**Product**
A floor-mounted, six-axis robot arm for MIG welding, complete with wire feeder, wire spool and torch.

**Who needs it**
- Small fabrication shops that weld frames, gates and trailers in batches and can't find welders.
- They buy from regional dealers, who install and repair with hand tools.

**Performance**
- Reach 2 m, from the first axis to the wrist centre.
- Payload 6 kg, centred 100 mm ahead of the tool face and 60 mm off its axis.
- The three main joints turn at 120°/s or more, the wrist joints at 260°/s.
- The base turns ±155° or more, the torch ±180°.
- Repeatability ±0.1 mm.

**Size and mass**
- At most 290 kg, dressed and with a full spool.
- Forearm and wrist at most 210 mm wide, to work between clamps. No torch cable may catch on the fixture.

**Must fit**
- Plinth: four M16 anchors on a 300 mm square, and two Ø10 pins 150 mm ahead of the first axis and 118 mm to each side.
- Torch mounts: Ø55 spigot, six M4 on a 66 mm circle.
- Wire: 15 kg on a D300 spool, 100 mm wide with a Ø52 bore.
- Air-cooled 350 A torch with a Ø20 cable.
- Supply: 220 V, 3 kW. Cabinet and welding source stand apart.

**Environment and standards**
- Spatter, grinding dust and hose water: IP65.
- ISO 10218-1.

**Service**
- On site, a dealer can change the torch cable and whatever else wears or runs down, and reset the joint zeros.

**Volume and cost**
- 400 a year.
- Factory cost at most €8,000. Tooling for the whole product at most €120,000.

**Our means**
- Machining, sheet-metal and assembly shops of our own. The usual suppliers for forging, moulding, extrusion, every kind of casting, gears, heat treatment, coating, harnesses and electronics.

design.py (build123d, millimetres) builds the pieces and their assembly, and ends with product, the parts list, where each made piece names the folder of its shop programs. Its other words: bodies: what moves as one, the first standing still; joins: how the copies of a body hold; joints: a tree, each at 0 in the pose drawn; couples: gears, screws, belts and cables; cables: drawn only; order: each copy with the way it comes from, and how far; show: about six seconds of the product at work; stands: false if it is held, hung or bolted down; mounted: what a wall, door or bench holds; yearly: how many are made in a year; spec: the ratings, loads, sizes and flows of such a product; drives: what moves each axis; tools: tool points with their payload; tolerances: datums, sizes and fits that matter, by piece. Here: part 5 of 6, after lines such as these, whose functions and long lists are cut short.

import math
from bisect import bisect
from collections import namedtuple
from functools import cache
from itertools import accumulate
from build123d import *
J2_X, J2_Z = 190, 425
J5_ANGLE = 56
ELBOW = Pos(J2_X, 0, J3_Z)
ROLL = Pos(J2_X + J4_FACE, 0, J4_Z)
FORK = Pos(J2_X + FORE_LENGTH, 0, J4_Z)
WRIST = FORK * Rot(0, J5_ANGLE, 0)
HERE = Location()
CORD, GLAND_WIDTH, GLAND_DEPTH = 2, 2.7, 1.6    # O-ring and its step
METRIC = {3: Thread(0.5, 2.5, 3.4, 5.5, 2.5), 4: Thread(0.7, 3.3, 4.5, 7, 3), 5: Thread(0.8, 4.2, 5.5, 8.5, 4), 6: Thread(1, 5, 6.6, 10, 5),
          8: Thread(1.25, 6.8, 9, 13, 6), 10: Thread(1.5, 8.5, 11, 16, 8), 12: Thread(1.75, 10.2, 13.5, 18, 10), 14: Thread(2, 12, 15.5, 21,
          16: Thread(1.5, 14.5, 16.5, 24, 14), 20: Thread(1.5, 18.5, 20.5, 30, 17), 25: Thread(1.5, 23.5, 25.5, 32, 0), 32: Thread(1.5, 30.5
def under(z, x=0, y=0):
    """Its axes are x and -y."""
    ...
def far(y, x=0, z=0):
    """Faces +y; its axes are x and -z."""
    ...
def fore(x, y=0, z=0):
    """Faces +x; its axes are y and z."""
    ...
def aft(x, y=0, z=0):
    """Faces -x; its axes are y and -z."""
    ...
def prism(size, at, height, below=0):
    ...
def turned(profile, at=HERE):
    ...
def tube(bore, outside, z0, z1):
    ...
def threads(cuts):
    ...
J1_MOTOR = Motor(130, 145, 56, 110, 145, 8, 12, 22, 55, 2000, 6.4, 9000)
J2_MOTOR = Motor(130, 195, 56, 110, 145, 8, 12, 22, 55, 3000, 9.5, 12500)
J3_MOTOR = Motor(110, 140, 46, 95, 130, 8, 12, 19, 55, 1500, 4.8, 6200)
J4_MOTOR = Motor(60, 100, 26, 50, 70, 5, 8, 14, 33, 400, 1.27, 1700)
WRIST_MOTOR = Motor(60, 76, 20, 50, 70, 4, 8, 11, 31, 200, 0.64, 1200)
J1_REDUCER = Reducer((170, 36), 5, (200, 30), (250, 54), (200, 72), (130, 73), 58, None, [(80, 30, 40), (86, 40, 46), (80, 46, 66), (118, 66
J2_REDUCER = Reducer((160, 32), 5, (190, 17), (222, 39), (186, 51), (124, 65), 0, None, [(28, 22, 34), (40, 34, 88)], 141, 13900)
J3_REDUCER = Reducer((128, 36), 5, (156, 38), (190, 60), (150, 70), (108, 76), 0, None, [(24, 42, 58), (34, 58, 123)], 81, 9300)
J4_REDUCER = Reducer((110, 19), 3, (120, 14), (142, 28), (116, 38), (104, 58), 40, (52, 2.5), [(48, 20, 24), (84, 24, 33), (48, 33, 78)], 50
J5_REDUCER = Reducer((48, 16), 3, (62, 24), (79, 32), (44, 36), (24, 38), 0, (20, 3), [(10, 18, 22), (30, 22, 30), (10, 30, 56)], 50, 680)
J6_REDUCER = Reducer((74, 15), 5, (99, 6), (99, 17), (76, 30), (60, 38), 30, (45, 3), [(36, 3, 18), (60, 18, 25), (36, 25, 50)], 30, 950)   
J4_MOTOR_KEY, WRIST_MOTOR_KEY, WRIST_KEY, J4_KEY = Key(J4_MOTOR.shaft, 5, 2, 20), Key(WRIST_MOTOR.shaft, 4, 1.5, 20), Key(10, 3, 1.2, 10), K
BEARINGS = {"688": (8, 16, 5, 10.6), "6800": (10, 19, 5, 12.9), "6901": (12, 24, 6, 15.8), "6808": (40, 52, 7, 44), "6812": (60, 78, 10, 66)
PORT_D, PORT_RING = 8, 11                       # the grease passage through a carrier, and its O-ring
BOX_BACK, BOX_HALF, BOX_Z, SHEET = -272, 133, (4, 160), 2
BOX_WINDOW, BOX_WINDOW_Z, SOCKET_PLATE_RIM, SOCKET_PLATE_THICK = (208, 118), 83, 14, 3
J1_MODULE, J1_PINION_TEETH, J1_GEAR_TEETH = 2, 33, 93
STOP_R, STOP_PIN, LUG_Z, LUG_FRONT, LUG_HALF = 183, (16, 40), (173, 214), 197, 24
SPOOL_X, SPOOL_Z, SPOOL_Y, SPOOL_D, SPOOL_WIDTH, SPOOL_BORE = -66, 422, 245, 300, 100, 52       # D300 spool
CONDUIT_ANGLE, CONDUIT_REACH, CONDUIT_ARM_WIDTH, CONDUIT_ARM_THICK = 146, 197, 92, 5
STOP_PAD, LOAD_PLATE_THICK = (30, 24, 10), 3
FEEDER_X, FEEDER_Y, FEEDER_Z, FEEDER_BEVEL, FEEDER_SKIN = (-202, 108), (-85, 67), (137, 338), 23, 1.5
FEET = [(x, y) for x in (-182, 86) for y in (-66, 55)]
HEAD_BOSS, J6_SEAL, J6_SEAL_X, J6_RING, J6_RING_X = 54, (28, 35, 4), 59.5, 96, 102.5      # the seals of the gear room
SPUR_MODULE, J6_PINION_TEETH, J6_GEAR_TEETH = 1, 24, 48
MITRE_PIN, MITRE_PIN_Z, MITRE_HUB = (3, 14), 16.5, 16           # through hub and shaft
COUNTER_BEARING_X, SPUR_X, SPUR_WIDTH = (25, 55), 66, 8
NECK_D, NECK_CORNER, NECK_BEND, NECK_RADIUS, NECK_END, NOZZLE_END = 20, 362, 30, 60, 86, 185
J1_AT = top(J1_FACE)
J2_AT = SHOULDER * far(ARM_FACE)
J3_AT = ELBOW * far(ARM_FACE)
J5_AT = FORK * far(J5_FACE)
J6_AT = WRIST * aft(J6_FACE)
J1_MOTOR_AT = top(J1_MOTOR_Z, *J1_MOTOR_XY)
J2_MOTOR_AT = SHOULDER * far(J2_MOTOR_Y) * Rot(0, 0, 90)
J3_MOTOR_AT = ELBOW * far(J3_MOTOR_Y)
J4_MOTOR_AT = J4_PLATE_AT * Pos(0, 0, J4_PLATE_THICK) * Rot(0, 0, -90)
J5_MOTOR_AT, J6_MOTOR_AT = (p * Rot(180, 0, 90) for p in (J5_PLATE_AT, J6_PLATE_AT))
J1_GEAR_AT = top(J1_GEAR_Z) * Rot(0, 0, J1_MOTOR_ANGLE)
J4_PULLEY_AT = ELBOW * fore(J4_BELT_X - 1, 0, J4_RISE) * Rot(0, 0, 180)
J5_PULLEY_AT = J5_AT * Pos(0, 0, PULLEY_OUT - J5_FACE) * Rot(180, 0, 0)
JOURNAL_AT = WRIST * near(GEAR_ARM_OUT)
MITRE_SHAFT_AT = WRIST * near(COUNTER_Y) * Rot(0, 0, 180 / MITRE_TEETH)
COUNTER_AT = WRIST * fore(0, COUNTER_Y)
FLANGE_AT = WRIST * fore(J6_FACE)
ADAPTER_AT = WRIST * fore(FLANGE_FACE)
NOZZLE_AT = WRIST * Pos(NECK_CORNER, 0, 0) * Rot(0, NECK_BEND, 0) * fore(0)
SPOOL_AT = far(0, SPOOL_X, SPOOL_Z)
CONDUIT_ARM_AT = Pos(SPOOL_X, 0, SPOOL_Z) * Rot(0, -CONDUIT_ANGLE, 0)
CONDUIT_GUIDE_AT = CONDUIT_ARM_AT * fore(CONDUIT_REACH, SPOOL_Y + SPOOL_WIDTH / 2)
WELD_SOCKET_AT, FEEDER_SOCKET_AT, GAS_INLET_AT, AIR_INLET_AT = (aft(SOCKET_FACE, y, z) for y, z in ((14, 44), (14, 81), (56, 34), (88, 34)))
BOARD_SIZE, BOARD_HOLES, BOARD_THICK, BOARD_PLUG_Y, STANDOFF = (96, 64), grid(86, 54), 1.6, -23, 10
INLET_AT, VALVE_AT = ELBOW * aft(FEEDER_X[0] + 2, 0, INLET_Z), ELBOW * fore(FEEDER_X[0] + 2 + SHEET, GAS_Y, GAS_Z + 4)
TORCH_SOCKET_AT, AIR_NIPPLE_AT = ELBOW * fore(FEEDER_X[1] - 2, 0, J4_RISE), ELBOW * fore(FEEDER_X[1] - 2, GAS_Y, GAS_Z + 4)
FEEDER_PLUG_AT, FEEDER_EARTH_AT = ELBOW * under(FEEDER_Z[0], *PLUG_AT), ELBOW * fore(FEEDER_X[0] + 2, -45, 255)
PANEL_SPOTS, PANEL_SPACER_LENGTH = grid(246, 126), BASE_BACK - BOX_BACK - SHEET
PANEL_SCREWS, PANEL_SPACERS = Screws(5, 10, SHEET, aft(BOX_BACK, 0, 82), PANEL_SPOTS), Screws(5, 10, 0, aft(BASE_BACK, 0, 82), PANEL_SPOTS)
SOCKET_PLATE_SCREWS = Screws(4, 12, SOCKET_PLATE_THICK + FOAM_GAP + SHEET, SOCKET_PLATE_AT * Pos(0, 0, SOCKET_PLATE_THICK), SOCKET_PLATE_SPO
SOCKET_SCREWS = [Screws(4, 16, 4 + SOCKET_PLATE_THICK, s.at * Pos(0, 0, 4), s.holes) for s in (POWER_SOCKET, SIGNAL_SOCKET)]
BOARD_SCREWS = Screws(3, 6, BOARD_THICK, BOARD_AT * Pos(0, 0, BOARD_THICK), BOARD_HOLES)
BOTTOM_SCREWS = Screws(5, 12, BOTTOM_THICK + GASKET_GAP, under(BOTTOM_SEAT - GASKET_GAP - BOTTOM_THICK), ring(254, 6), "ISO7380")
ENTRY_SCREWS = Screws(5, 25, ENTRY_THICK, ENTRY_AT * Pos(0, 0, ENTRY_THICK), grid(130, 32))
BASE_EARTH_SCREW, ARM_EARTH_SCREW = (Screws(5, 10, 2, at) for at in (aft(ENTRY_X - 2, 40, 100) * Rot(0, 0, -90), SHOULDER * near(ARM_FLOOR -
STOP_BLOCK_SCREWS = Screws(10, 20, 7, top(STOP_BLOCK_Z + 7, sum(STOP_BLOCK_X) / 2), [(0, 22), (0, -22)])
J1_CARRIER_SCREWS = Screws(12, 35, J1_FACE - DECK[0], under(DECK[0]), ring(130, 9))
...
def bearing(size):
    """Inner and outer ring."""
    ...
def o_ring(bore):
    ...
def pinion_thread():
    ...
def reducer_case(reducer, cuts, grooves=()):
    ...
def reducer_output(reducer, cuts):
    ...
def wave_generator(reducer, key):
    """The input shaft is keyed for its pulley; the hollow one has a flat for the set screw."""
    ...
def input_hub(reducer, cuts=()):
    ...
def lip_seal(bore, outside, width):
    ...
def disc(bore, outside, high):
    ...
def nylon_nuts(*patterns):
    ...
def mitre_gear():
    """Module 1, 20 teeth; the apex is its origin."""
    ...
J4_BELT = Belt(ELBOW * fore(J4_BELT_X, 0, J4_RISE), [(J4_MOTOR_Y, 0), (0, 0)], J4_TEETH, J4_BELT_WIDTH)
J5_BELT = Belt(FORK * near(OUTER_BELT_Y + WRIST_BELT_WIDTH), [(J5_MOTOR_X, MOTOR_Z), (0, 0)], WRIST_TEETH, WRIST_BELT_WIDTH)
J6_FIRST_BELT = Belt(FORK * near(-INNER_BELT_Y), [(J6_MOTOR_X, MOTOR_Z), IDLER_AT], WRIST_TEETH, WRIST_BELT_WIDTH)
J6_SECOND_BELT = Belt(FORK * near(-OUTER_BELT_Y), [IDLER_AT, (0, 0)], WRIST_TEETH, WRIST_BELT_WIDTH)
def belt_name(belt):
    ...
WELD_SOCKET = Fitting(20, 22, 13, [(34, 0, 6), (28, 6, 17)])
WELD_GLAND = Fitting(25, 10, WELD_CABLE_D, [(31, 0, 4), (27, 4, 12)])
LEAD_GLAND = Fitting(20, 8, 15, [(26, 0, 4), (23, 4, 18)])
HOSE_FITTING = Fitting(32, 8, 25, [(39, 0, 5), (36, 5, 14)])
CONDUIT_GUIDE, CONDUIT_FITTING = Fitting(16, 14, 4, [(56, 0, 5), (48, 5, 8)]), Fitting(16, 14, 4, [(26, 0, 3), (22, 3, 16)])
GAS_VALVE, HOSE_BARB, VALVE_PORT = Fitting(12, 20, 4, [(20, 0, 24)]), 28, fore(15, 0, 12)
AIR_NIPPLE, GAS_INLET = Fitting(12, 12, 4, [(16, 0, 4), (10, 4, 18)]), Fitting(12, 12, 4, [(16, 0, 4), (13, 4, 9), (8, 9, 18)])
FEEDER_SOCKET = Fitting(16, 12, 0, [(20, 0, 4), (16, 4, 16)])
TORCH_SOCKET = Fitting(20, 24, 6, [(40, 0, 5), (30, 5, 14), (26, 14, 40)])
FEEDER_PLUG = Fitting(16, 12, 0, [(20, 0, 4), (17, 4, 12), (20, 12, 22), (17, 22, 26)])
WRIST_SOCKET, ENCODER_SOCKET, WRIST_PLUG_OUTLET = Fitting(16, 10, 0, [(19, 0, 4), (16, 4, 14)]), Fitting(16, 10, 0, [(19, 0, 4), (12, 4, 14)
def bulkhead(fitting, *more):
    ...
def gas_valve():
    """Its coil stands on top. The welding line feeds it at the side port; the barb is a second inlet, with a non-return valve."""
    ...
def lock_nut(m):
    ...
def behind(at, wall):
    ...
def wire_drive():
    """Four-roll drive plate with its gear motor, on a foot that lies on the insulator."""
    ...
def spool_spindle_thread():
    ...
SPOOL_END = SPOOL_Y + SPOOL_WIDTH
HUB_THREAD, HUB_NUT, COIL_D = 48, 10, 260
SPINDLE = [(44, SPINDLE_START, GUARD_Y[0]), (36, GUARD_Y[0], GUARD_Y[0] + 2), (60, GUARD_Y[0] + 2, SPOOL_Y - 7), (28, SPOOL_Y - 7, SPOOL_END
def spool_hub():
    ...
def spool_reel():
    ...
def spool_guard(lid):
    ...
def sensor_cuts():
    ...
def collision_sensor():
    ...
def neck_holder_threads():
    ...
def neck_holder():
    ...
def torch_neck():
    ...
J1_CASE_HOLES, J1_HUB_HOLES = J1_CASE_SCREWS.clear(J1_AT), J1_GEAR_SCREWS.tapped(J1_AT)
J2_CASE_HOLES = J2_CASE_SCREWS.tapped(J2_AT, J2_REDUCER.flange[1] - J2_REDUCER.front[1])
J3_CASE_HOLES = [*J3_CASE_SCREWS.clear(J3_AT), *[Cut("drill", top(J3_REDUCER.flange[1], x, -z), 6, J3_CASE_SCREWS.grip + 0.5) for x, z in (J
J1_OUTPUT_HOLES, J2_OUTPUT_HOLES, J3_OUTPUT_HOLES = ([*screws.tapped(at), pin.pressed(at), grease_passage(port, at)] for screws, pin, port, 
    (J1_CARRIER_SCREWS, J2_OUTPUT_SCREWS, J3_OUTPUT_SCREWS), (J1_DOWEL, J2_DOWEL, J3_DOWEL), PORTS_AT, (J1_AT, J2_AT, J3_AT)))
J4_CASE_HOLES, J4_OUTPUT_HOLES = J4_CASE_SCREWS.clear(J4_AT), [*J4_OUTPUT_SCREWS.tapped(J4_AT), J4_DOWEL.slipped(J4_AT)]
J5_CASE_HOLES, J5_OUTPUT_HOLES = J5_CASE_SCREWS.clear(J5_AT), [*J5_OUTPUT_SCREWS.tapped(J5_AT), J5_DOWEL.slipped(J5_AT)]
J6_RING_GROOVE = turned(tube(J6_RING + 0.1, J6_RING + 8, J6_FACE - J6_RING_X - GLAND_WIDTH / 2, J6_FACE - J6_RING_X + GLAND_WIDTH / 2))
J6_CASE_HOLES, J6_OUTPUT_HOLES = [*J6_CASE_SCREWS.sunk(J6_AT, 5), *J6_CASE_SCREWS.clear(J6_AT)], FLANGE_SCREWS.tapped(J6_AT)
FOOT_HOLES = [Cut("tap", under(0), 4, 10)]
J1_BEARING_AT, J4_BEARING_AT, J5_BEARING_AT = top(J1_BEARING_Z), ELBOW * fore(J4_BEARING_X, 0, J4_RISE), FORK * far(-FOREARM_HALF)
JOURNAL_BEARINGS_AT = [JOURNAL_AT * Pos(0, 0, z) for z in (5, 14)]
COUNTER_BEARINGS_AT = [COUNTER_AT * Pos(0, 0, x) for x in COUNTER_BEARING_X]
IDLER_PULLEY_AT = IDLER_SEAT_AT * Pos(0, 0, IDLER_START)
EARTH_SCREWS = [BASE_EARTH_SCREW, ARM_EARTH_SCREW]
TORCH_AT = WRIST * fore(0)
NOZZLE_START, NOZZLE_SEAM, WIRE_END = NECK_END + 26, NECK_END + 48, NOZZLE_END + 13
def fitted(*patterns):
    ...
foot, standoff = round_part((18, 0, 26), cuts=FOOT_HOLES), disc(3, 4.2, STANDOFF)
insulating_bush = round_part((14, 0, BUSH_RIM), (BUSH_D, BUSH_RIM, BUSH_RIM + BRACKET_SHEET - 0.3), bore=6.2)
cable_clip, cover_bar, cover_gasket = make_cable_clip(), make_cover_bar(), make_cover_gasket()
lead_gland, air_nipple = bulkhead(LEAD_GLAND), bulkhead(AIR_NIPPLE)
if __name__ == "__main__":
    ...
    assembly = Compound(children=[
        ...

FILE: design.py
        *fitted(IDLER_SCREW),  # Idler screw
        *[at * cover_gasket for at in COVER_GASKET_AT],  # Cover gasket
        FORK * make_left_cover(),  # Left cover-1
        FORK * make_right_cover(),  # Right cover-1
        *fitted(*COVER_SCREWS),  # Cover screw

        J5_AT * reducer_case(J5_REDUCER, J5_CASE_HOLES),  # J5 reducer case-1
        J5_AT * reducer_output(J5_REDUCER, J5_OUTPUT_HOLES),  # J5 reducer output-1
        J5_AT * wave_generator(J5_REDUCER, WRIST_KEY),  # J5 reducer input-1
        *fitted(J5_CASE_SCREWS),  # J5 case screw
        *fitted(J5_OUTPUT_SCREWS),  # J5 output screw
        *[pin.copy() for pin in (J5_DOWEL, FLANGE_DOWEL, SENSOR_DOWEL)],  # Wrist dowel
        WRIST * make_wrist_housing(),  # Wrist housing-1
        JOURNAL_AT * make_wrist_journal(),  # Wrist journal-1
        *fitted(JOURNAL_SCREWS),  # Journal screw
        J5_BEARING_AT * bearing("6808")[0],  # J5 bearing inner-1
        J5_BEARING_AT * bearing("6808")[1],  # J5 bearing outer-1
        *[at * bearing("6800")[0] for at in JOURNAL_BEARINGS_AT],  # Journal bearing inner
        *[at * bearing("6800")[1] for at in JOURNAL_BEARINGS_AT],  # Journal bearing outer
        MITRE_SHAFT_AT * make_mitre_shaft(),  # Mitre shaft-1
        *[at * mitre_gear() for at in (MITRE_SHAFT_AT, COUNTER_AT)],  # Mitre gear
        *[at * fore(-MITRE_PIN[1] / 2, 0, MITRE_PIN_Z) * dowel(*MITRE_PIN) for at in (MITRE_SHAFT_AT, COUNTER_AT)],  # Mitre pin
        MITRE_SHAFT_AT * shaft_key(WRIST_KEY, MITRE_KEY_Z),  # Pulley key-1
        COUNTER_AT * make_countershaft(),  # Countershaft-1
        *[at * bearing("6901")[0] for at in COUNTER_BEARINGS_AT],  # Counter bearing inner
        *[at * bearing("6901")[1] for at in COUNTER_BEARINGS_AT],  # Counter bearing outer
        COUNTER_BEARINGS_AT[0] * Pos(0, 0, BEARINGS["6901"][2]) * make_bearing_spacer(),  # Bearing spacer-1
        COUNTER_AT * make_thrust_ring(),  # Thrust ring-1
        *fitted(SPACER_SET),  # Spacer set screw
        *fitted(WRIST_FILL, WRIST_DRAIN),  # Wrist grease plug

        WRIST * aft(J6_SEAL_X + J6_SEAL[2]) * lip_seal(*J6_SEAL),  # J6 seal-1
        WRIST * fore(J6_RING_X) * o_ring(J6_RING),  # J6 O-ring-1
        J6_AT * reducer_case(J6_REDUCER, J6_CASE_HOLES, [J6_RING_GROOVE]),  # J6 reducer case-1
        J6_AT * reducer_output(J6_REDUCER, J6_OUTPUT_HOLES),  # J6 reducer output-1
        J6_AT * input_hub(J6_REDUCER),  # J6 reducer input-1
        WRIST * fore(SPUR_X) * Rot(0, 0, 180 / J6_GEAR_TEETH) * make_j6_gear(),  # J6 gear-1
        *fitted(J6_CASE_SCREWS),  # J6 case screw
        FLANGE_AT * make_tool_flange(),  # Tool flange-1
        *fitted(FLANGE_SCREWS),  # Flange screw
        FLANGE_AT * make_wrist_liner(),  # Wrist liner-1
        ADAPTER_AT * make_torch_adapter(),  # Torch adapter-1
        *fitted(ADAPTER_SCREWS),  # Adapter screw
        TORCH_AT * collision_sensor(),  # Collision sensor-1
        *fitted(*SENSOR_SCREWS),  # Sensor screw
        TORCH_AT * neck_holder(),  # Neck holder-1
        *fitted(*NECK_SCREWS),  # Neck screw
        WRIST * torch_neck(),  # Torch neck-1
        NOZZLE_AT * round_part((18, NECK_END, NECK_END + 14), (10, NECK_END + 14, NOZZLE_END - 30), (6, NOZZLE_END - 30, NOZZLE_END - 1), (1.2, NOZZLE_END - 1, WIRE_END)),  # Contact tip-1
        NOZZLE_AT * turned([(5, NECK_END + 14), (9, NECK_END + 14), (9, NOZZLE_START), (8, NOZZLE_START), (8, NOZZLE_START + 12), (5, NOZZLE_START + 12)]),  # Nozzle insulator-1
        NOZZLE_AT * turned([(8, NOZZLE_START), (9.5, NOZZLE_START), (9.5, NOZZLE_SEAM - 1), (8.9, NOZZLE_SEAM), (9.5, NOZZLE_SEAM + 1), (9.5, NOZZLE_END - 12), (8.5, NOZZLE_END), (7, NOZZLE_END), (8, NOZZLE_END - 12)]),  # Gas nozzle-1

        ELBOW * make_feeder_bracket(),  # Feeder bracket-1
        *fitted(BRACKET_SCREWS),  # Bracket screw
        *[at * disc(8.7, 13.5, LOCK_WASHER) for at in BRACKET_SCREWS.seen(HERE, LOCK_WASHER)],  # Bracket lock washer
        ELBOW * make_feeder_rail(),  # Feeder rail-1
        *fitted(*RAIL_SCREWS),  # Rail screw
        *[at * disc(5.3, 10, 1) for screws in RAIL_SCREWS for at in screws.seen(HERE, 1)],  # Rail washer
        *[behind(at, screws.grip) * round_part((6.4, -0.9, 0), (8.7, 0, 2), bore=5) for screws in RAIL_SCREWS for at in screws.places],  # Rail nut
        INSULATOR_AT * make_feeder_insulator(),  # Feeder insulator-1
        ELBOW * make_feeder_chassis(),  # Feeder chassis-1
        *[ELBOW * under(FEEDER_Z[0], *p) * foot for p in FEET],  # Feeder foot
        *fitted(FOOT_SCREWS),  # Foot screw
        *[at * cover_bar for at in BAR_AT],  # Cover bar
        DRIVE_INSULATOR_AT * make_drive_insulator(),  # Drive insulator-1
        ELBOW * wire_drive(),  # Wire drive-1
        *fitted(FEEDER_SCREWS),  # Feeder screw
        *[at * insulating_bush for at in (*FEEDER_SCREWS.seen(HERE, FEEDER_SCREWS.grip), *(head * under(0) for head in FEEDER_SCREWS.places))],  # Insulating bush
        *nylon_nuts(FEEDER_SCREWS),  # Feeder lock nut
        VALVE_AT * gas_valve(),  # Gas valve-1
        *[at * air_nipple for at in (AIR_NIPPLE_AT, AIR_INLET_AT)],  # Air nipple
        *[behind(at, wall) * lock_nut(12) for at, wall in ((VALVE_AT, SHEET), (AIR_NIPPLE_AT, SHEET), (GAS_INLET_AT, SOCKET_PLATE_THICK), (AIR_INLET_AT, SOCKET_PLATE_THICK))],  # Gas nut
        TORCH_SOCKET_AT * bulkhead(TORCH_SOCKET),  # Torch socket-1
        FEEDER_PLUG_AT * bulkhead(FEEDER_PLUG),  # Feeder plug-1
        CONDUIT_GUIDE_AT * bulkhead(CONDUIT_GUIDE),  # Conduit guide-1
        INLET_AT * bulkhead(CONDUIT_FITTING, hexagon(24, 3, 14)),  # Conduit fitting-1
        *[behind(at, wall) * lock_nut(16) for at, wall in ((CONDUIT_GUIDE_AT, CONDUIT_ARM_THICK), (INLET_AT, SHEET), (FEEDER_PLUG_AT, SHEET), (FEEDER_SOCKET_AT, SOCKET_PLATE_THICK))],  # Fitting nut
        ELBOW * make_feeder_cover(),  # Feeder cover-1
        ELBOW * make_feeder_gasket(),  # Feeder gasket-1
        *fitted(*FEEDER_COVER_SCREWS),  # Feeder cover screw
        ELBOW * PULL_AT * round_part((PULL_HOLE + 1, -FEEDER_SKIN - 3, -FEEDER_SKIN), (PULL_HOLE, -FEEDER_SKIN, 0), (20, 0, 2), less=[prism(12, HERE, 3, 3)]),  # Cover pull-1

        POST_AT * make_spool_post(),  # Spool post-1
        *fitted(POST_SCREWS),  # Post screw
        SPOOL_PLATE_AT * make_spool_plate(),  # Spool plate-1
        CONDUIT_ARM_AT * make_conduit_arm(),  # Conduit arm-1
        *fitted(SPOOL_PLATE_SCREW),  # Spool plate screw
        *fitted(CONDUIT_ARM_SCREWS),  # Conduit arm screw
        *nylon_nuts(SPOOL_PLATE_SCREW, CONDUIT_ARM_SCREWS),  # Spool lock nut
        *fitted(SPINDLE_SCREW),  # Spindle screw
        SPOOL_AT * round_part(*SPINDLE, cuts=spool_spindle_thread()),  # Spool spindle-1
        SPOOL_AT * spool_hub(),  # Spool hub-1
        SPOOL_AT * spool_guard(False),  # Spool guard-1
        SPOOL_AT * Pos(0, 0, SPOOL_Y) * spool_reel(),  # Spool-1
        SPOOL_AT * Pos(0, 0, SPOOL_Y) * turned(tube(168, COIL_D, 6, SPOOL_WIDTH - 6)),  # Welding wire-1
        SPOOL_AT * Pos(0, 0, SPOOL_END) * disc(HUB_THREAD, 76, HUB_NUT),  # Hub nut-1
        SPOOL_AT * spool_guard(True),  # Guard lid-1
    ])

# ================================================================ lists for the shop
SCREWS = {
    "Panel screw": [PANEL_SCREWS], "Socket plate screw": [SOCKET_PLATE_SCREWS], "Socket screw": SOCKET_SCREWS, "Board screw": [BOARD_SCREWS], "Stop block screw": [STOP_BLOCK_SCREWS], "Earth screw": EARTH_SCREWS,
    "Entry frame screw": [ENTRY_SCREWS], "Bottom screw": [BOTTOM_SCREWS], "Drain plug": [J1_DRAIN], "Lead clamp screw": [CLAMP_SCREWS], "J2 gear screw": [J2_GEAR_SCREW], "J3 gear screw": [J3_GEAR_SCREW],
    "J1 carrier screw": [J1_CARRIER_SCREWS], "J1 case screw": [J1_CASE_SCREWS], "Centre gear screw": [J1_GEAR_SCREWS], "Pinion screw": [J1_PINION_SCREW],
    "Motor screw": [J1_MOTOR_SCREWS, J2_MOTOR_SCREWS, J3_MOTOR_SCREWS], "Grease plug": [J1_FILL, J2_FILL, J2_DRAIN, J3_FILL, J3_DRAIN], "Lid screw": [LID_SCREWS], "Hose holder screw": [HOSE_HOLDER_SCREWS],
    "J2 case screw": [J2_CASE_SCREWS], "J2 output screw": [J2_OUTPUT_SCREWS], "Stop bar screw": [STOP_BAR_SCREWS], "Clip screw": [CLIP_SCREWS],
    "J3 output screw": [J3_OUTPUT_SCREWS], "J3 case screw": [J3_CASE_SCREWS], "Elbow cover screw": [ELBOW_COVER_SCREWS],
    "J4 case screw": [J4_CASE_SCREWS], "J4 pulley set screw": [J4_PULLEY_SET], "J4 plate screw": [J4_PLATE_SCREWS], "Jack screw": [JACK_SCREW], "J4 motor screw": [J4_MOTOR_SCREWS],
    "J4 motor set screw": [J4_MOTOR_PULLEY_SET], "Sealing plate screw": [SEALING_SCREWS], "J4 output screw": [J4_OUTPUT_SCREWS], "Blanking screw": [BLANKING_SCREW],
    "Forearm screw": [FOREARM_SCREWS], "Plate screw": [*PLATE_SCREWS, IDLER_SEAT_SCREWS], "Wrist motor screw": WRIST_MOTOR_SCREWS, "Motor pulley set screw": WRIST_MOTOR_PULLEY_SETS,
    "Wrist pulley set screw": WRIST_PULLEY_SETS, "Idler screw": [IDLER_SCREW], "Cover screw": COVER_SCREWS, "J5 case screw": [J5_CASE_SCREWS], "J5 output screw": [J5_OUTPUT_SCREWS],
    "Journal screw": [JOURNAL_SCREWS], "Spacer set screw": [SPACER_SET], "Wrist grease plug": [WRIST_FILL, WRIST_DRAIN], "J6 case screw": [J6_CASE_SCREWS], "Flange screw": [FLANGE_SCREWS],
    "Adapter screw": [ADAPTER_SCREWS], "Sensor screw": SENSOR_SCREWS, "Neck screw": NECK_SCREWS, "Bracket screw": [BRACKET_SCREWS], "Rail screw": RAIL_SCREWS, "Foot screw": [FOOT_SCREWS],
    "Feeder screw": [FEEDER_SCREWS], "Feeder cover screw": FEEDER_COVER_SCREWS, "Post screw": [POST_SCREWS], "Spool plate screw": [SPOOL_PLATE_SCREW],
    "Conduit arm screw": [CONDUIT_ARM_SCREWS], "Spindle screw": [SPINDLE_SCREW]}
COUNTS = {"Socket lock nut": 8, "Bracket lock washer": 4, "Rail nut": 4, "Rail washer": 4, "Insulating bush": 8, "Feeder lock nut": 4, "Standoff": 4, "Panel spacer": 4, "Cable clip": 3, "Feeder foot": 4,
          "Load plate": 3, "Access plug": 4, "J4 output washer": 8, "Forearm washer": 4, "Spool lock nut": 3, "Socket plate nut": len(SOCKET_PLATE_SCREWS.places),
          **{name: 2 for name in ("Motor O-ring", "Lead gland", "Motor plate", "Cover gasket", "Cover bar", "Idler bearing inner", "Idler bearing outer",
                                  "Journal bearing inner", "Journal bearing outer", "Counter bearing inner", "Counter bearing outer", "Hood stud", "Stop pad", "J3 load plate", "Forearm dowel")},
          **{name: sum(len(s.places) for s in patterns) for name, patterns in SCREWS.items()}}
# The foundry brings the A356 castings to T6 before they are milled, and its patterns have R3 in the inside corners that are drawn sharp
IRON, CAST_ALLOY, ALLOY, GEAR_STEEL, STEEL, PLATE, SHEET_STEEL = "cast iron", "aluminium A356", "aluminium 6061-T6", "alloy steel 42CrMo4", "steel C45", "mild steel S235", "steel DC01"
STRONG_PLATE = "structural steel S355"
TOUGH_IRON = "ductile iron"                     # EN-GJS-500-7, for the turret, whose lug takes the blow of the J1 stop
WHITE, BLACK, RUBBER = "white paint", "black paint", "black rubber"


def every(*names):
    """The copies of these pieces; a name with its number stands for itself."""
    return [copy for name in names for copy in ([name] if name.rpartition("-")[2].isdigit() else [f"{name}-{k + 1}" for k in range(COUNTS.get(name, 1))])]


def pattern(name, screws):
    """The copies of one pattern among the screws of that name."""
    before = sum(len(s.places) for s in SCREWS[name][:SCREWS[name].index(screws)])
    return every(name)[before:before + len(screws.places)]


def still(motor, copy=1):
    return [f"{motor} motor {part}-{copy}" for part in ("case", "stator", "brake", "encoder")]


def way(at, sign=1):
    return [round(sign * v, 4) for v in Plane(at).z_dir]


def spot(at):
    return [round(v, 2) for v in at.position]


def made(name, material, finish, cuts=()):
    return {name: {"folder": name.lower().replace(" ", "_"), "material": material, "finish": finish, **({"threads": threads(cuts)} if threads(cuts) else {})}}


def bought(name, what, finish, material, grams, thread=None):
    return {name: {"bought": what, "finish": finish, "material": material, "grams": round(grams, 1), **({"threads": thread} if thread else {})}}


def screwed(m, male, z0, z1, pitch=None):
    return [{"male": male, "d": m, "pitch": pitch or METRIC[m].pitch, "from": [0, 0, z0], "to": [0, 0, z1]}]


def bought_fitting(name, what, fitting, finish, material, grams):
    return bought(name, what, finish, material, grams, screwed(fitting.m, True, 0, -fitting.inside))


def bought_motor(name, motor):
    what = f"AC servo motor 220 V {motor.watts} W, {motor.torque} N m, {motor.side} mm flange, with 24 V brake and absolute encoder"
    parts = (("case", BLACK, ALLOY, 0.27, ()), ("stator", "copper", "copper", 0.38, ()), ("brake", "blackened steel", STEEL, 0.08, ()),
             ("encoder", BLACK, ALLOY, 0.05, ()), ("rotor", "steel", STEEL, 0.22, pinion_thread() if motor.side > 100 else ()))
    return {k: v for part, finish, material, share, cuts in parts for k, v in bought(f"{name} motor {part}", what, finish, material, share * motor.grams, threads(cuts)).items()}


def bought_reducer(name, kind, reducer, output, *cuts):
    what = f"{kind} reducer {reducer.ratio}:1, {reducer.flange[0]} across, with output bearing and seals"
    parts = zip(("case", output, "input"), (0.47, 0.5, 0.03), (*cuts, ()))
    return {k: v for part, share, holes in parts for k, v in bought(f"{name} reducer {part}", what, "steel", GEAR_STEEL, share * reducer.grams, threads(holes)).items()}


def bought_bearing(name, size, grams=0, seals=""):
    bore, outside, width, _ = BEARINGS[size]
    own = {"bought": f"ball bearing {size}{seals}, {bore} x {outside} x {width}", "finish": "steel", "material": "bearing steel 100Cr6", "grams": grams / 2}
    return {f"{name} bearing {ring}": own if grams else {"bought": f"BEARING {size}"} for ring in ("inner", "outer")}


TORCH, TORCH_MOUNT = "air-cooled MIG robot torch 350 A, keyed 30 degree neck", "torch collision sensor 24 V with neck holder"
SPOOL_HOLDER, WIRE = "D300 spool holder with friction brake and clear guard", "MIG wire 1.2 mm, 15 kg on a D300 spool"
PIECES = {
    **made("Base", IRON, BLACK, base_cuts()), **made("Turret", TOUGH_IRON, WHITE, turret_cuts()), **made("Lower arm", CAST_ALLOY, WHITE, lower_arm_cuts()),
    **made("Elbow housing", CAST_ALLOY, WHITE, elbow_cuts()), **made("Elbow cover", CAST_ALLOY, WHITE, elbow_cover_cuts()), **made("Extension", CAST_ALLOY, WHITE, extension_cuts()),
    **made("Forearm", CAST_ALLOY, WHITE, forearm_cuts()), **made("Left cover", CAST_ALLOY, WHITE), **made("Right cover", CAST_ALLOY, WHITE),
    **made("Wrist housing", CAST_ALLOY, "light grey paint", wrist_cuts()),
    **made("Cable sleeve", STEEL, "steel"), **made("Centre gear", GEAR_STEEL, "steel"), **made("J1 pinion", GEAR_STEEL, "steel"), **made("End washer", STEEL, "steel"),
    **made("Guide tube", ALLOY, "aluminium"), **made("J4 pulley", ALLOY, "aluminium", j4_pulley_cuts()), **made("J4 motor pulley", ALLOY, "aluminium", j4_motor_pulley_cuts()),
    **made("Motor pulley", ALLOY, "aluminium", motor_pulley_cuts()), **made("Wrist pulley", ALLOY, "aluminium", wrist_pulley_cuts()), **made("Idler pulley", ALLOY, "aluminium"),
    **made("Idler axle", STEEL, "steel"), **made("Wrist journal", STEEL, "steel"), **made("Mitre shaft", GEAR_STEEL, "steel"), **made("Countershaft", GEAR_STEEL, "steel"),
    **made("Bearing spacer", ALLOY, "aluminium"), **made("Thrust ring", STEEL, "steel"), **made("J6 gear", GEAR_STEEL, "steel"), **made("Tool flange", STEEL, "blackened steel", tool_flange_cuts()),
    **made("Wrist liner", "acetal (POM)", "black plastic"), **made("Torch adapter", "phenolic laminate", "black plastic"),
    **made("Motor plate", ALLOY, "aluminium", motor_plate_cuts()), **made("Idler seat", STEEL, "steel", idler_seat_cuts()), **made("J4 motor plate", ALLOY, "aluminium", j4_plate_cuts()), **made("Cover bar", ALLOY, "aluminium", cover_bar_cuts()),
    **made("Connector hood", SHEET_STEEL, BLACK), **made("Connector panel", SHEET_STEEL, BLACK), **made("Turret lid", PLATE, WHITE),
    **made("Sealing plate", "aluminium 5052-H32", WHITE), **made("Cable clip", "stainless steel 304", "stainless steel"), **made("Feeder bracket", PLATE, WHITE),
    **made("Feeder rail", PLATE, BLACK), **made("Feeder insulator", "phenolic laminate", "light grey plastic"), **made("Feeder chassis", SHEET_STEEL, WHITE),
    **made("Feeder cover", SHEET_STEEL, WHITE), **made("Feeder gasket", "foam", RUBBER), **made("Spool post", PLATE, BLACK, spool_post_cuts()), **made("Spool plate", PLATE, BLACK), **made("Conduit arm", PLATE, BLACK),
    **made("Lid gasket", "rubber NBR", RUBBER), **made("Sealing gasket", "rubber NBR", RUBBER), **made("Elbow gasket", "rubber NBR", RUBBER), **made("Cover gasket", "rubber NBR", RUBBER),
    **made("Battery board", "FR4", "green plastic"),
    **made("Stop block", GEAR_STEEL, "blackened steel"), **made("Stop bar", ALLOY, "aluminium"), **made("Load plate", PLATE, "zinc steel"), **made("Bottom plate", PLATE, BLACK),
    **made("Bottom gasket", "rubber NBR", RUBBER), **made("J4 gasket", "rubber NBR", RUBBER), **made("Drive insulator", "phenolic laminate", "light grey plastic"),
    **made("Sleeve bush", "acetal (POM)", "black plastic"), **made("J3 load plate", STRONG_PLATE, "zinc steel"), **made("Shoulder ring", SHEET_STEEL, WHITE),
    **made("Socket plate", PLATE, BLACK), **made("Socket gasket", "foam", RUBBER),
    **bought_motor("J1", J1_MOTOR), **bought_motor("J2", J2_MOTOR), **bought_motor("J3", J3_MOTOR), **bought_motor("J4", J4_MOTOR), **bought_motor("Wrist", WRIST_MOTOR),
    **bought_reducer("J1", "hollow cycloidal", J1_REDUCER, "carrier", J1_CASE_HOLES, J1_OUTPUT_HOLES, J1_HUB_HOLES), **bought_reducer("J2", "cycloidal", J2_REDUCER, "carrier", J2_CASE_HOLES, J2_OUTPUT_HOLES),
    **bought_reducer("J3", "cycloidal", J3_REDUCER, "carrier", J3_CASE_HOLES, J3_OUTPUT_HOLES), **bought_reducer("J4", "hollow strain wave", J4_REDUCER, "output", J4_CASE_HOLES, J4_OUTPUT_HOLES),
    **bought_reducer("J5", "strain wave", J5_REDUCER, "output", J5_CASE_HOLES, J5_OUTPUT_HOLES), **bought_reducer("J6", "hollow strain wave", J6_REDUCER, "output", J6_CASE_HOLES, J6_OUTPUT_HOLES),
    **bought_bearing("J1", "6814", 134), **bought_bearing("J4", "6812", 104, "-2RS"), **bought_bearing("J5", "6808", 33, "-2RS"),
    **bought_bearing("Idler", "688"), **bought_bearing("Journal", "6800", 5.5, "-2RS"), **bought_bearing("Counter", "6901"),
    **{name: {"bought": belt_name(belt), "finish": RUBBER, "material": "rubber CR", "grams": grams}
       for name, belt, grams in (("J4 belt", J4_BELT, 25), ("J5 belt", J5_BELT, 30), ("J6 first belt", J6_FIRST_BELT, 11), ("J6 second belt", J6_SECOND_BELT, 18))},
    **{name: {"bought": f"ORING {bore}x{CORD}"} for name, bore in (("J1 reducer O-ring", J1_REDUCER.pilot[0]), ("J2 reducer O-ring", J2_REDUCER.pilot[0]), ("J3 reducer O-ring", J3_REDUCER.pilot[0]),
                                                                  ("Motor O-ring", J1_MOTOR.pilot), ("J3 motor O-ring", J3_MOTOR.pilot), ("Sleeve O-ring", SLEEVE_RING),
                                                                  ("Port O-ring", PORT_RING), ("J6 O-ring", J6_RING))},
    **{name: {"bought": pin.name} for name, pin in (("Reducer dowel", J1_DOWEL), ("Forearm dowel", J4_DOWEL), ("Wrist dowel", J5_DOWEL))},
    **bought("J1 seal", "radial lip seal 56 x 72 x 8", RUBBER, "rubber NBR", 22), **bought("Mitre gear", "steel mitre gear, module 1, 20 teeth, hardened teeth, soft hub with pin hole", "steel", STEEL, 18),
    **bought("J6 seal", "radial lip seal {} x {} x {}".format(*J6_SEAL), RUBBER, "rubber NBR", 2),
    **bought("Stop pin", "hardened dowel pin ISO 8735, {} x {}".format(*STOP_PIN), "steel", "bearing steel 100Cr6", 62),
    **bought("Stop pad", "polyurethane buffer pad {} x {} x {}, 90 Shore A".format(*STOP_PAD), RUBBER, "TPU", 9),
    **bought("Entry frame", "split cable entry frame size 24B, IP65, with a clamping rubber insert for each lead", "black plastic", "PA6", 150),
    **bought("Lead clamp", "split multi-cable clamp, IP65, with its rubber insert and face seal", "black plastic", "PA6", 35),
    **bought("Lead bush", "slit multi-hole cable grommet 40", RUBBER, "rubber EPDM", 25), **bought("Access plug", "blind grommet 14", RUBBER, "rubber EPDM", 3),
    **bought("Cover pull", "snap-in finger pull for a 16 mm hole", "black plastic", "PA6", 1),
    **bought("Wrist socket", "keyed panel socket M16, 12 poles 7.5 A", "nickel", "brass C360", 22, screwed(16, True, 0, -WRIST_SOCKET.inside) + screwed(16, True, 4, 14, 0.75)),
    **bought("Wrist plug", "keyed angled plug M16, 12 poles 7.5 A, with coupling nut", "nickel", "brass C360", 35, screwed(16, False, 4, 14, 0.75)),
    **bought("Encoder socket", "panel socket M12, A-coded, 12 poles 1.5 A, M16 mounting thread", "nickel", "brass C360", 16, screwed(16, True, 0, -ENCODER_SOCKET.inside) + screwed(12, True, 4, 14, 1)),
    **bought("Encoder plug", "shielded angled plug M12, A-coded, 12 poles 1.5 A, with coupling nut", "nickel", "brass C360", 26, screwed(12, False, 4, 14, 1)),
    **bought("Rear grommet", "cable grommet 30 / 20 with 70 flange", RUBBER, "rubber EPDM", 20), **bought("Front grommet", "cable grommet 30 / 20", RUBBER, "rubber EPDM", 7),
    **bought("Motor socket", "heavy-duty modular panel socket 24B: 6 contacts 70 A, 3 of 40 A, 24 of 10 A and earth", "grey paint", ALLOY, 380),
    **bought("Signal socket", "heavy-duty panel socket 10B, 42 signal contacts 10 A", "grey paint", ALLOY, 170),
    **bought_fitting("Welding socket", "insulated welding socket 400 A, M20", WELD_SOCKET, "black plastic", "brass C360", 110),
    **bought_fitting("Feeder socket", "panel plug M16, 6 poles 5 A and earth, IP67", FEEDER_SOCKET, "nickel", "brass C360", 24),
    **bought_fitting("Gas inlet", "bulkhead quick coupling M12 for shielding gas", GAS_INLET, "nickel", "brass C360", 22),
    **bought("Line breakout", "moulded end of the welding line, which gathers current, gas, air and the feeder's cores", RUBBER, "TPU", 16),
    **bought_fitting("Welding line gland", "cable gland M25x1.5", WELD_GLAND, "light grey plastic", "PA6", 18), **bought("Gland nut", "gland lock nut M25x1.5", "nickel", "brass C360", 12, screwed(25, False, 0, 5)),
    **bought_fitting("Lead gland", "cable gland M20x1.5 with two-hole insert", LEAD_GLAND, "black plastic", "PA6", 11),
    **bought_fitting("Hose fitting", "corrugated hose fitting M32x1.5 with strain relief and O-ring, IP66", HOSE_FITTING, "black plastic", "PA6", 28),
    **bought("Hose seal", "multi-hole sealing insert 25 for that fitting: 9, 8, 2 x 7 and 2 x 5", RUBBER, "rubber EPDM", 4),
    **bought_fitting("Conduit fitting", "insulating wire conduit coupling M16x1.5", CONDUIT_FITTING, "light grey plastic", "PA6", 16),
    **bought_fitting("Conduit guide", "insulating wire conduit inlet M16x1.5 with 56 flange", CONDUIT_GUIDE, "light grey plastic", "PA6", 26),
    **bought_fitting("Gas valve", "solenoid gas valve 24 V 6 W, M12, with two inlets", GAS_VALVE, "nickel", "brass C360", 120), **bought_fitting("Air nipple", "bulkhead hose nipple M12 with non-return valve, for the air blast", AIR_NIPPLE, "nickel", "brass C360", 22),
    **bought_fitting("Torch socket", "insulated torch connector 400 A with gas, air and control ports, M20", TORCH_SOCKET, "nickel", "brass C360", 260),
    **bought_fitting("Feeder plug", "panel socket M16, 6 poles 5 A and earth", FEEDER_PLUG, "nickel", "brass C360", 30),
    **bought("Hose holder", "holder for 30 mm corrugated hose", "black plastic", "PA6", 20), **bought("Feeder foot", "plastic foot 18 x 26 with M4 insert", "light grey plastic", "PA6", 8, threads(FOOT_HOLES)),
    **bought("Wire drive", "four-roll wire drive with gear motor 24 V 80 W", "dark grey paint", ALLOY, 3200),
    **bought("Collision sensor", TORCH_MOUNT, "aluminium", ALLOY, 900, threads(sensor_cuts())), **bought("Neck holder", TORCH_MOUNT, "aluminium", ALLOY, 200, threads(neck_holder_threads())),
    **bought("Torch neck", TORCH, "black plastic", "copper", 420), **bought("Contact tip", TORCH, "nickel", "copper", 70),
    **bought("Nozzle insulator", TORCH, "beige plastic", "bakelite", 6), **bought("Gas nozzle", TORCH, "nickel", "copper", 55),
    **bought("Spool spindle", SPOOL_HOLDER, "zinc steel", PLATE, 900, threads(spool_spindle_thread())), **bought("Spool guard", SPOOL_HOLDER, "clear", "PC", 460),
    **bought("Spool hub", SPOOL_HOLDER, "black plastic", "PA6", 240, screwed(HUB_THREAD, True, SPOOL_END + HUB_NUT, SPOOL_END - 2, 3)),
    **bought("Hub nut", "spool hub nut M48x3", "black plastic", "PA6", 30, screwed(HUB_THREAD, False, 0, HUB_NUT, 3)), **bought("Guard lid", "clear snap lid for a D300 spool guard", "clear", "PC", 320),
    **bought("Spool", WIRE, "black plastic", "PS", 750), **bought("Welding wire", WIRE, "copper", PLATE, 15000),
    **bought("Panel spacer", f"hexagon spacer M5 x {PANEL_SPACER_LENGTH}, male and female", "zinc steel", "free-cutting steel 11SMnPb30", 36,
             screwed(5, True, 0, -PANEL_SPACERS.length) + screwed(5, False, PANEL_SPACER_LENGTH, PANEL_SPACER_LENGTH - 12)),
    **bought("Earth lug", "crimp ring terminal M5, 2.5 mm2", "nickel", "copper", 2), **bought("Earth lock washer", "serrated lock washer DIN 6798 A 5.3", "zinc steel", "spring steel", 0.4),
    **bought("Bracket lock washer", "wedge-locking washer pair M8", "zinc steel", STEEL, 1.5), **bought("Insulating bush", "insulating shoulder bush M6, 9 x 14", "beige plastic", "phenolic laminate", 0.5),
    **{name: {"bought": f"ISO10511 M{m}"} for name, m in (("Socket lock nut", 4), ("Feeder lock nut", 6), ("Spool lock nut", 6))},
    **bought("J4 output washer", "hardened washer ISO 7092 M6, 300 HV", "zinc steel", STEEL, 0.8), **bought("Pulley key", "parallel key DIN 6885 A 3 x 3 x 10", "steel", STEEL, 0.7),
    "Forearm washer": {"bought": "ISO7089 M8"}, "Mitre pin": {"bought": "ISO2338 {}x{}".format(*MITRE_PIN)}, "Socket plate nut": {"bought": "CLINCH M4"},
    "Rail nut": {"bought": "CLINCH M5"}, "Rail washer": {"bought": "ISO7089 M5"}, "Hood stud": {"bought": "STUD M3x8"}, "Earth stud": {"bought": "STUD M5x16"}, "Earth nut": {"bought": "ISO4032 M5"},
    "Standoff": {"bought": f"STANDOFF M3x{STANDOFF}"}, "Jack nut": {"bought": "ISO4032 M4"}, "Idler washer": {"bought": "ISO7089 M4"},
    "Socket nut": {"bought": "ISO4035 M20x1.5"}, "Fitting nut": {"bought": "ISO4035 M16x1.5"}, "Gas nut": {"bought": "ISO4035 M12"},
    **{name: {"bought": patterns[0].name} for name, patterns in SCREWS.items()}}

BODIES = {
    "base": ["Base-1"],
    "turret": every("Turret", "J1 reducer case", "J1 case screw", "J1 bearing outer", "J1 seal", "J1 reducer O-ring", *still("J1"), *still("J2"), "Motor O-ring", "Stop pin", "Lead clamp", "Lead clamp screw",
                    *pattern("Motor screw", J1_MOTOR_SCREWS), *pattern("Motor screw", J2_MOTOR_SCREWS), "Grease plug-1", "Grease plug-2", "Lid gasket", "Turret lid", "Lid screw", "Welding line gland", "Gland nut", "Line breakout",
                    "Hose holder", "Hose holder screw", "J2 reducer case", "J2 reducer O-ring", "J2 case screw", "Shoulder ring", "Spool post", "Post screw", "Spool plate", "Spool plate screw",
                    "Conduit arm", "Conduit arm screw", "Spool lock nut", "Conduit guide", "Fitting nut-1", "Spindle screw", "Spool spindle", "Spool guard", "Guard lid"),
    "spool": every("Spool hub", "Spool", "Welding wire", "Hub nut"),
    "J1 input": every("J1 reducer input", "Centre gear", "Centre gear screw", "J1 bearing inner"),
    "J1 rotor": every("J1 motor rotor", "J1 pinion", "End washer", "Pinion screw"),
    "J2 rotor": every("J2 motor rotor", "J2 reducer input", "J2 gear screw"),
    "lower arm": every("Lower arm", "J2 reducer carrier", "Load plate", "J2 output screw", "Stop bar", "Stop bar screw", "Stop pad", "Cable clip", "Clip screw", "J3 reducer carrier", "J3 load plate", "J3 output screw",
                       "Grease plug-3", "Grease plug-5", "Port O-ring-2", "Port O-ring-3", "Reducer dowel-2", "Reducer dowel-3", "Earth lug-5", "Earth lock washer-4", "Earth screw-2"),
    "elbow": every("Elbow housing", "J3 reducer case", "J3 reducer O-ring", "J3 case screw", *still("J3"), "J3 motor O-ring", *pattern("Motor screw", J3_MOTOR_SCREWS), "Grease plug-4",
                   "Elbow gasket", "Elbow cover", "Elbow cover screw", "Hose fitting", "Hose seal", "Lead gland", "J4 reducer case", "J4 case screw", "J4 bearing outer", "J4 motor plate", "J4 plate screw",
                   "Jack screw", "Jack nut", *still("J4"), "J4 motor screw", "J4 belt", "Sealing gasket", "Sealing plate", "Sealing plate screw", "Rear grommet",
                   "Wrist socket", "Wrist plug", "Encoder socket", "Encoder plug", "J4 gasket", "Bracket lock washer", "Rail nut", "Rail washer", "Insulating bush", "Feeder lock nut", "Drive insulator", "Cover pull",
                   "Earth stud-2", "Earth lug-3", "Earth lock washer-2", "Earth nut-2",
                   "Feeder bracket", "Bracket screw", "Feeder rail", "Rail screw", "Feeder insulator", "Feeder chassis", "Feeder foot", "Foot screw", "Cover bar", "Wire drive", "Feeder screw",
                   "Gas valve", "Air nipple-1", "Gas nut-1", "Gas nut-2", "Torch socket", "Socket nut-2", "Feeder plug", "Conduit fitting", "Fitting nut-2", "Fitting nut-3", "Feeder cover", "Feeder gasket", "Feeder cover screw"),
    "J3 rotor": every("J3 motor rotor", "J3 reducer input", "J3 gear screw"),
    "J4 input": every("J4 reducer input", "J4 pulley", "J4 pulley set screw", "J4 bearing inner"),
    "J4 rotor": every("J4 motor rotor", "J4 motor pulley", "J4 motor set screw"),
    "forearm": every("Extension", "J4 reducer output", "Guide tube", "J4 output washer", "J4 output screw", "Blanking screw", "Forearm", "Forearm washer", "Forearm screw", "Forearm dowel", "Lead bush", "Front grommet", "Access plug", "Motor plate", "Plate screw",
                     *still("Wrist", 1), *still("Wrist", 2), "Wrist motor screw", "J5 belt", "J6 first belt", "J6 second belt", "Idler seat", "Idler axle", "Idler bearing inner", "Idler washer",
                     "Idler screw", "Cover gasket", "Left cover", "Right cover", "Cover screw", "J5 reducer case", "J5 case screw", "J5 bearing outer"),
    "J5 rotor": ["Wrist motor rotor-1", "Motor pulley-1", "Motor pulley set screw-1"],
    "J5 input": ["J5 reducer input-1", "Wrist pulley-1", "Wrist pulley set screw-1"],
    "J6 rotor": ["Wrist motor rotor-2", "Motor pulley-2", "Motor pulley set screw-2"],
    "idler": every("Idler pulley", "Idler bearing outer"),
    "wrist": every("Wrist housing", "J5 reducer output", "J5 output screw", "Wrist journal", "Journal screw", "J5 bearing inner", "Journal bearing outer", "Counter bearing outer",
                   "Bearing spacer", "Spacer set screw", "Wrist grease plug", "J6 reducer case", "J6 case screw", "Wrist dowel-1", "J6 seal", "J6 O-ring"),
    "mitre shaft": every("Mitre shaft", "Mitre gear-1", "Mitre pin-1", "Pulley key", "Journal bearing inner", "Wrist pulley-2", "Wrist pulley set screw-2"),
    "countershaft": every("Countershaft", "Thrust ring", "Mitre gear-2", "Mitre pin-2", "Counter bearing inner"),
    "J6 input": every("J6 reducer input", "J6 gear"),
    "flange": every("Tool flange", "J6 reducer output", "Flange screw", "Wrist liner", "Torch adapter", "Adapter screw", "Collision sensor", "Sensor screw", "Neck holder", "Neck screw",
                    "Wrist dowel-2", "Wrist dowel-3", "Torch neck", "Contact tip", "Nozzle insulator", "Gas nozzle")}

# Aluminium housings are warmed to 80 C, so that their bearings slide in and no force goes through the balls.
# Inner rings on turning shafts sit on k6 seats, which are drawn 0.01 over their nominal size
JOINS = [["Connector hood-1", "Connector panel-1", "weld"], *[[copy, "Connector panel-1", "press"] for copy in every("Socket plate nut", "Earth stud-1")],
         *[[copy, "Socket plate-1", "press"] for copy in every("Standoff")], ["Line breakout-1", "Welding line gland-1", "press"],
         *[[copy, "Connector hood-1", "press"] for copy in every("Hood stud")], *[[copy, "Feeder rail-1", "press"] for copy in every("Rail nut")], ["Earth stud-2", "Feeder chassis-1", "press"],
         *[[f"Reducer dowel-{k}", f"J{k} reducer carrier-1", "press"] for k in (1, 2, 3)], *[[copy, "Extension-1", "press"] for copy in every("Forearm dowel")],
         ["Wrist dowel-1", "Wrist housing-1", "press"], ["Wrist dowel-2", "Tool flange-1", "press"], ["Wrist dowel-3", "Collision sensor-1", "press"],
         ["Stop pin-1", "Turret-1", "press"], ["Shoulder ring-1", "Turret-1", "glue"], *[[copy, "Stop bar-1", "glue"] for copy in every("Stop pad")], ["J6 seal-1", "Wrist housing-1", "press"],
         ["J1 seal-1", "Turret-1", "press"], ["J1 bearing outer-1", "Turret-1", "press"], ["J1 bearing inner-1", "Centre gear-1", "press"],
         ["J4 bearing outer-1", "Elbow housing-1", "press"], ["J4 bearing inner-1", "J4 pulley-1", "press"], ["J5 bearing outer-1", "Forearm-1", "press"], ["J5 bearing inner-1", "Wrist journal-1", "press"],
         *[[copy, "Idler pulley-1", "press"] for copy in every("Idler bearing outer")], *[[copy, "Idler axle-1", "press"] for copy in every("Idler bearing inner")],
         *[[copy, "Wrist journal-1", "press"] for copy in every("Journal bearing outer")], *[[copy, "Mitre shaft-1", "press"] for copy in every("Journal bearing inner")],
         *[[copy, "Wrist housing-1", "press"] for copy in every("Counter bearing outer")], *[[copy, "Countershaft-1", "press"] for copy in every("Counter bearing inner")],
         *[[f"Mitre pin-{k}", copy, "press"] for k, shaft in ((1, "Mitre shaft-1"), (2, "Countershaft-1")) for copy in (shaft, f"Mitre gear-{k}")],
         ["J6 gear-1", "J6 reducer input-1", "press"], ["Wrist liner-1", "Tool flange-1", "press"], ["Guard lid-1", "Spool guard-1", "snap"],
         ["Hose seal-1", "Hose fitting-1", "press"], ["Rear grommet-1", "Sealing plate-1", "snap"], *[[copy, "Forearm-1", "snap"] for copy in every("Front grommet", "Lead bush", "Access plug")], ["Cover pull-1", "Feeder cover-1", "snap"], ["Feeder gasket-1", "Feeder cover-1", "glue"]]


def hinge(name, on, moves, at, limits=None, **more):
    return {"name": name, "type": "hinge", "on": on, "moves": moves, "at": spot(at), "axis": way(at), **({"range": limits} if limits else {}), **more}


# The ranges are the controller's. J1 has a steel stop and J2 a padded one just past them; J3 to J6 have none.
JOINTS = [hinge("J1", "base", "turret", J1_AT, [-175, 175]), hinge("J2", "turret", "lower arm", J2_AT, [-85, 150]), hinge("J3", "lower arm", "elbow", J3_AT, [-170, 85]),
          hinge("J4", "elbow", "forearm", ROLL * fore(0), [-150, 150]), hinge("J5", "forearm", "wrist", FORK * far(0), [-105 - J5_ANGLE, 130 - J5_ANGLE]), hinge("J6", "wrist", "flange", FLANGE_AT, [-220, 220]),
          hinge("spool", "turret", "spool", SPOOL_AT * Pos(0, 0, SPOOL_Y), holds_by=["Spool hub-1", "Spool spindle-1"]),
          *[hinge(name, on, name, at) for name, on, at in (
              ("J1 input", "turret", J1_GEAR_AT), ("J1 rotor", "turret", J1_MOTOR_AT), ("J2 rotor", "turret", J2_MOTOR_AT), ("J3 rotor", "elbow", J3_MOTOR_AT),
              ("J4 input", "elbow", J4_PULLEY_AT), ("J4 rotor", "elbow", J4_MOTOR_AT), ("J5 input", "forearm", J5_PULLEY_AT), ("J5 rotor", "forearm", J5_MOTOR_AT),
              ("J6 input", "wrist", WRIST * fore(SPUR_X)), ("countershaft", "wrist", COUNTER_BEARINGS_AT[0]), ("mitre shaft", "wrist", JOURNAL_AT),
              ("idler", "forearm", IDLER_PULLEY_AT), ("J6 rotor", "forearm", J6_MOTOR_AT))]]


def reduced(follows, joint, ratio, output):
    return {"follows": follows, "drive": joint, "ratio": ratio, "between": [f"{joint} reducer input-1", f"{joint} reducer {output}-1"], "unit": True}


COUPLES = [reduced("J1 input", "J1", J1_REDUCER.ratio, "carrier"),
           {"follows": "J1 rotor", "drive": "J1 input", "ratio": -J1_GEAR_TEETH / J1_PINION_TEETH, "between": ["J1 pinion-1", "Centre gear-1"]},
           reduced("J2 rotor", "J2", J2_REDUCER.ratio, "carrier"), reduced("J3 rotor", "J3", -J3_REDUCER.ratio, "carrier"), reduced("J4 input", "J4", -J4_REDUCER.ratio, "output"),
           {"follows": "J4 rotor", "drive": "J4 input", "between": ["J4 motor pulley-1", "J4 pulley-1"], "belt": "J4 belt-1"},
           reduced("J5 input", "J5", J5_REDUCER.ratio, "output"),
           {"follows": "J5 rotor", "drive": "J5 input", "between": ["Motor pulley-1", "Wrist pulley-1"], "belt": "J5 belt-1"},
           reduced("J6 input", "J6", -J6_REDUCER.ratio, "output"),
           {"follows": "countershaft", "drive": "J6 input", "ratio": -J6_GEAR_TEETH / J6_PINION_TEETH, "between": ["Countershaft-1", "J6 gear-1"]},
           {"follows": "mitre shaft", "drive": "countershaft", "ratio": -1, "between": ["Mitre gear-1", "Mitre gear-2"]},
           {"follows": "idler", "drive": "mitre shaft", "between": ["Idler pulley-1", "Wrist pulley-2"], "belt": "J6 second belt-1"},
           {"follows": "J6 rotor", "drive": "idler", "between": ["Motor pulley-2", "Idler pulley-1"], "belt": "J6 first belt-1"}]

# Motor torque x ratio x efficiency, or the reducer's limit where that is less; the top speeds ask 2,700 to 3,500 rpm, and 5,200 of the J6 motor.
DRIVES = [{"joint": joint, "by": [f"{motor} motor stator-{copy}", f"{motor} motor rotor-{copy}"], "rated": rated, "peak": peak, "speed": speed, "brake": True, **more}
          for joint, motor, copy, rated, peak, speed, more in (("J1", "J1", 1, 520, 1500, 172, {}), ("J2", "J2", 1, 1000, 2500, 135, {}), ("J3", "J3", 1, 310, 900, 259, {}),
                                                               ("J4", "J4", 1, 55, 160, 294, {}), ("J5", "Wrist", 1, 21, 44, 294, {}), ("J6", "Wrist", 2, 15, 27, 427, {"with": "J5"}))]

UP, DOWN, NEAR, FAR, AHEAD, BACK = [0, 0, 1], [0, 0, -1], [0, -1, 0], [0, 1, 0], [1, 0, 0], [-1, 0, 0]


def first(*names):
    return {"put": every(*names)}


def put(names, side, travel):
    names = [names] if isinstance(names, str) else names
    return {"put": [copy for name in names for copy in ([name] if name[0] == "@" else every(name))], "from": side, "travel": travel}


def screw_in(name, *patterns):
    return [put(pattern(name, s), way(s.places[0]), s.length + 2) for s in patterns or SCREWS[name]]


def group(name, *steps):
    return {"group": name, "steps": list(steps)}


def rings(name, copy=1):
    return [f"{name} bearing inner-{copy}", f"{name} bearing outer-{copy}"]


def motor_unit(name, copy=1):
    return [*still(name, copy), f"{name} motor rotor-{copy}"]


def reducer_unit(name, output):
    return [f"{name} reducer {part}" for part in ("case", output, "input")]


def geared_motor(name):
    return group(f"{name} motor", first(*motor_unit(name)), put(f"{name} reducer input", NEAR, 55), *screw_in(f"{name} gear screw"))


def earthed(lug, side):
    return [put(f"Earth lug-{lug}", side, 16), put(f"Earth lock washer-{lug - 1}", side, 16)]


def mount(name, nut_copy, at, further=0):
    return [put(name, way(at), 30 + further), put(nut_copy, way(at, -1), 26 + further)]


def into_rail(name, travel, screws):
    """The nuts of these screws come in by the nearer end of the rail."""
    return [{"put": [copy], "path": [way(at, -1), [math.copysign(travel, at.position.X - J2_X), 0, 0]]} for copy, at in zip(every(name), screws.places)]


def wrist_motor(copy, side):
    return group(f"wrist motor {copy}", first(*motor_unit("Wrist", copy)), put(f"Motor plate-{copy}", side, 35), *screw_in("Wrist motor screw", WRIST_MOTOR_SCREWS[copy - 1]),
                 put(f"Motor pulley-{copy}", side, 30), *screw_in("Motor pulley set screw", WRIST_MOTOR_PULLEY_SETS[copy - 1]))


TOOLWARD = way(FLANGE_AT)
ORDER = [
    first("Base"), put("Sleeve bush", UP, 70), put("Cable sleeve", UP, 70), put("Sleeve O-ring", UP, 130), put("Port O-ring-1", UP, 60), *screw_in("Drain plug"),
    put("Stop block", UP, 25), *screw_in("Stop block screw"),
    group("centre gear", first("Centre gear"), put(rings("J1"), UP, 14)),
    group("J1 reducer", first(*reducer_unit("J1", "carrier")), put("Reducer dowel-1", DOWN, 14), put("@centre gear", UP, 12), *screw_in("Centre gear screw")),
    group("turret", first("Turret"), put("Stop pin", DOWN, 45), put("J1 seal", DOWN, 80), put("J1 reducer O-ring", DOWN, 10), put("@J1 reducer", DOWN, 70), *screw_in("J1 case screw")),
    put("@turret", UP, 140), *screw_in("J1 carrier screw"), *screw_in("Grease plug", J1_FILL, J2_FILL), put("Lead clamp", UP, 30), *screw_in("Lead clamp screw"),
    put("Entry frame", BACK, 40), *screw_in("Entry frame screw"), *earthed(4, BACK), *screw_in("Earth screw", BASE_EARTH_SCREW),
    put("Bottom gasket", DOWN, 16), put("Bottom plate", DOWN, 16), *screw_in("Bottom screw"),
    put("Hose holder", FAR, 20), *screw_in("Hose holder screw"),
    group("conduit arm", first("Conduit arm"), *mount("Conduit guide", "Fitting nut-1", CONDUIT_GUIDE_AT)),
    group("spool post", first("Spool post"), put("Spool plate", FAR, 10), put("@conduit arm", FAR, 12), put("Spool lock nut", FAR, 10), *screw_in("Spool plate screw"), *screw_in("Conduit arm screw"),
          put(["Spool spindle", "Spool hub", "Spool guard"], FAR, 190), *screw_in("Spindle screw")),
    group("J1 motor", first(*motor_unit("J1")), put("J1 pinion", DOWN, 55), put("End washer", DOWN, 14), *screw_in("Pinion screw")),
    put("Motor O-ring-1", UP, 10), put("@J1 motor", UP, 80), *screw_in("Motor screw", J1_MOTOR_SCREWS),
    put("J2 reducer O-ring", NEAR, 45), put(reducer_unit("J2", "carrier")[:2], NEAR, 100), *screw_in("J2 case screw"), put("Shoulder ring", NEAR, 12), put("Reducer dowel-2", NEAR, 14),
    geared_motor("J2"), put("Motor O-ring-2", FAR, 10), put("@J2 motor", FAR, 90), *screw_in("Motor screw", J2_MOTOR_SCREWS),
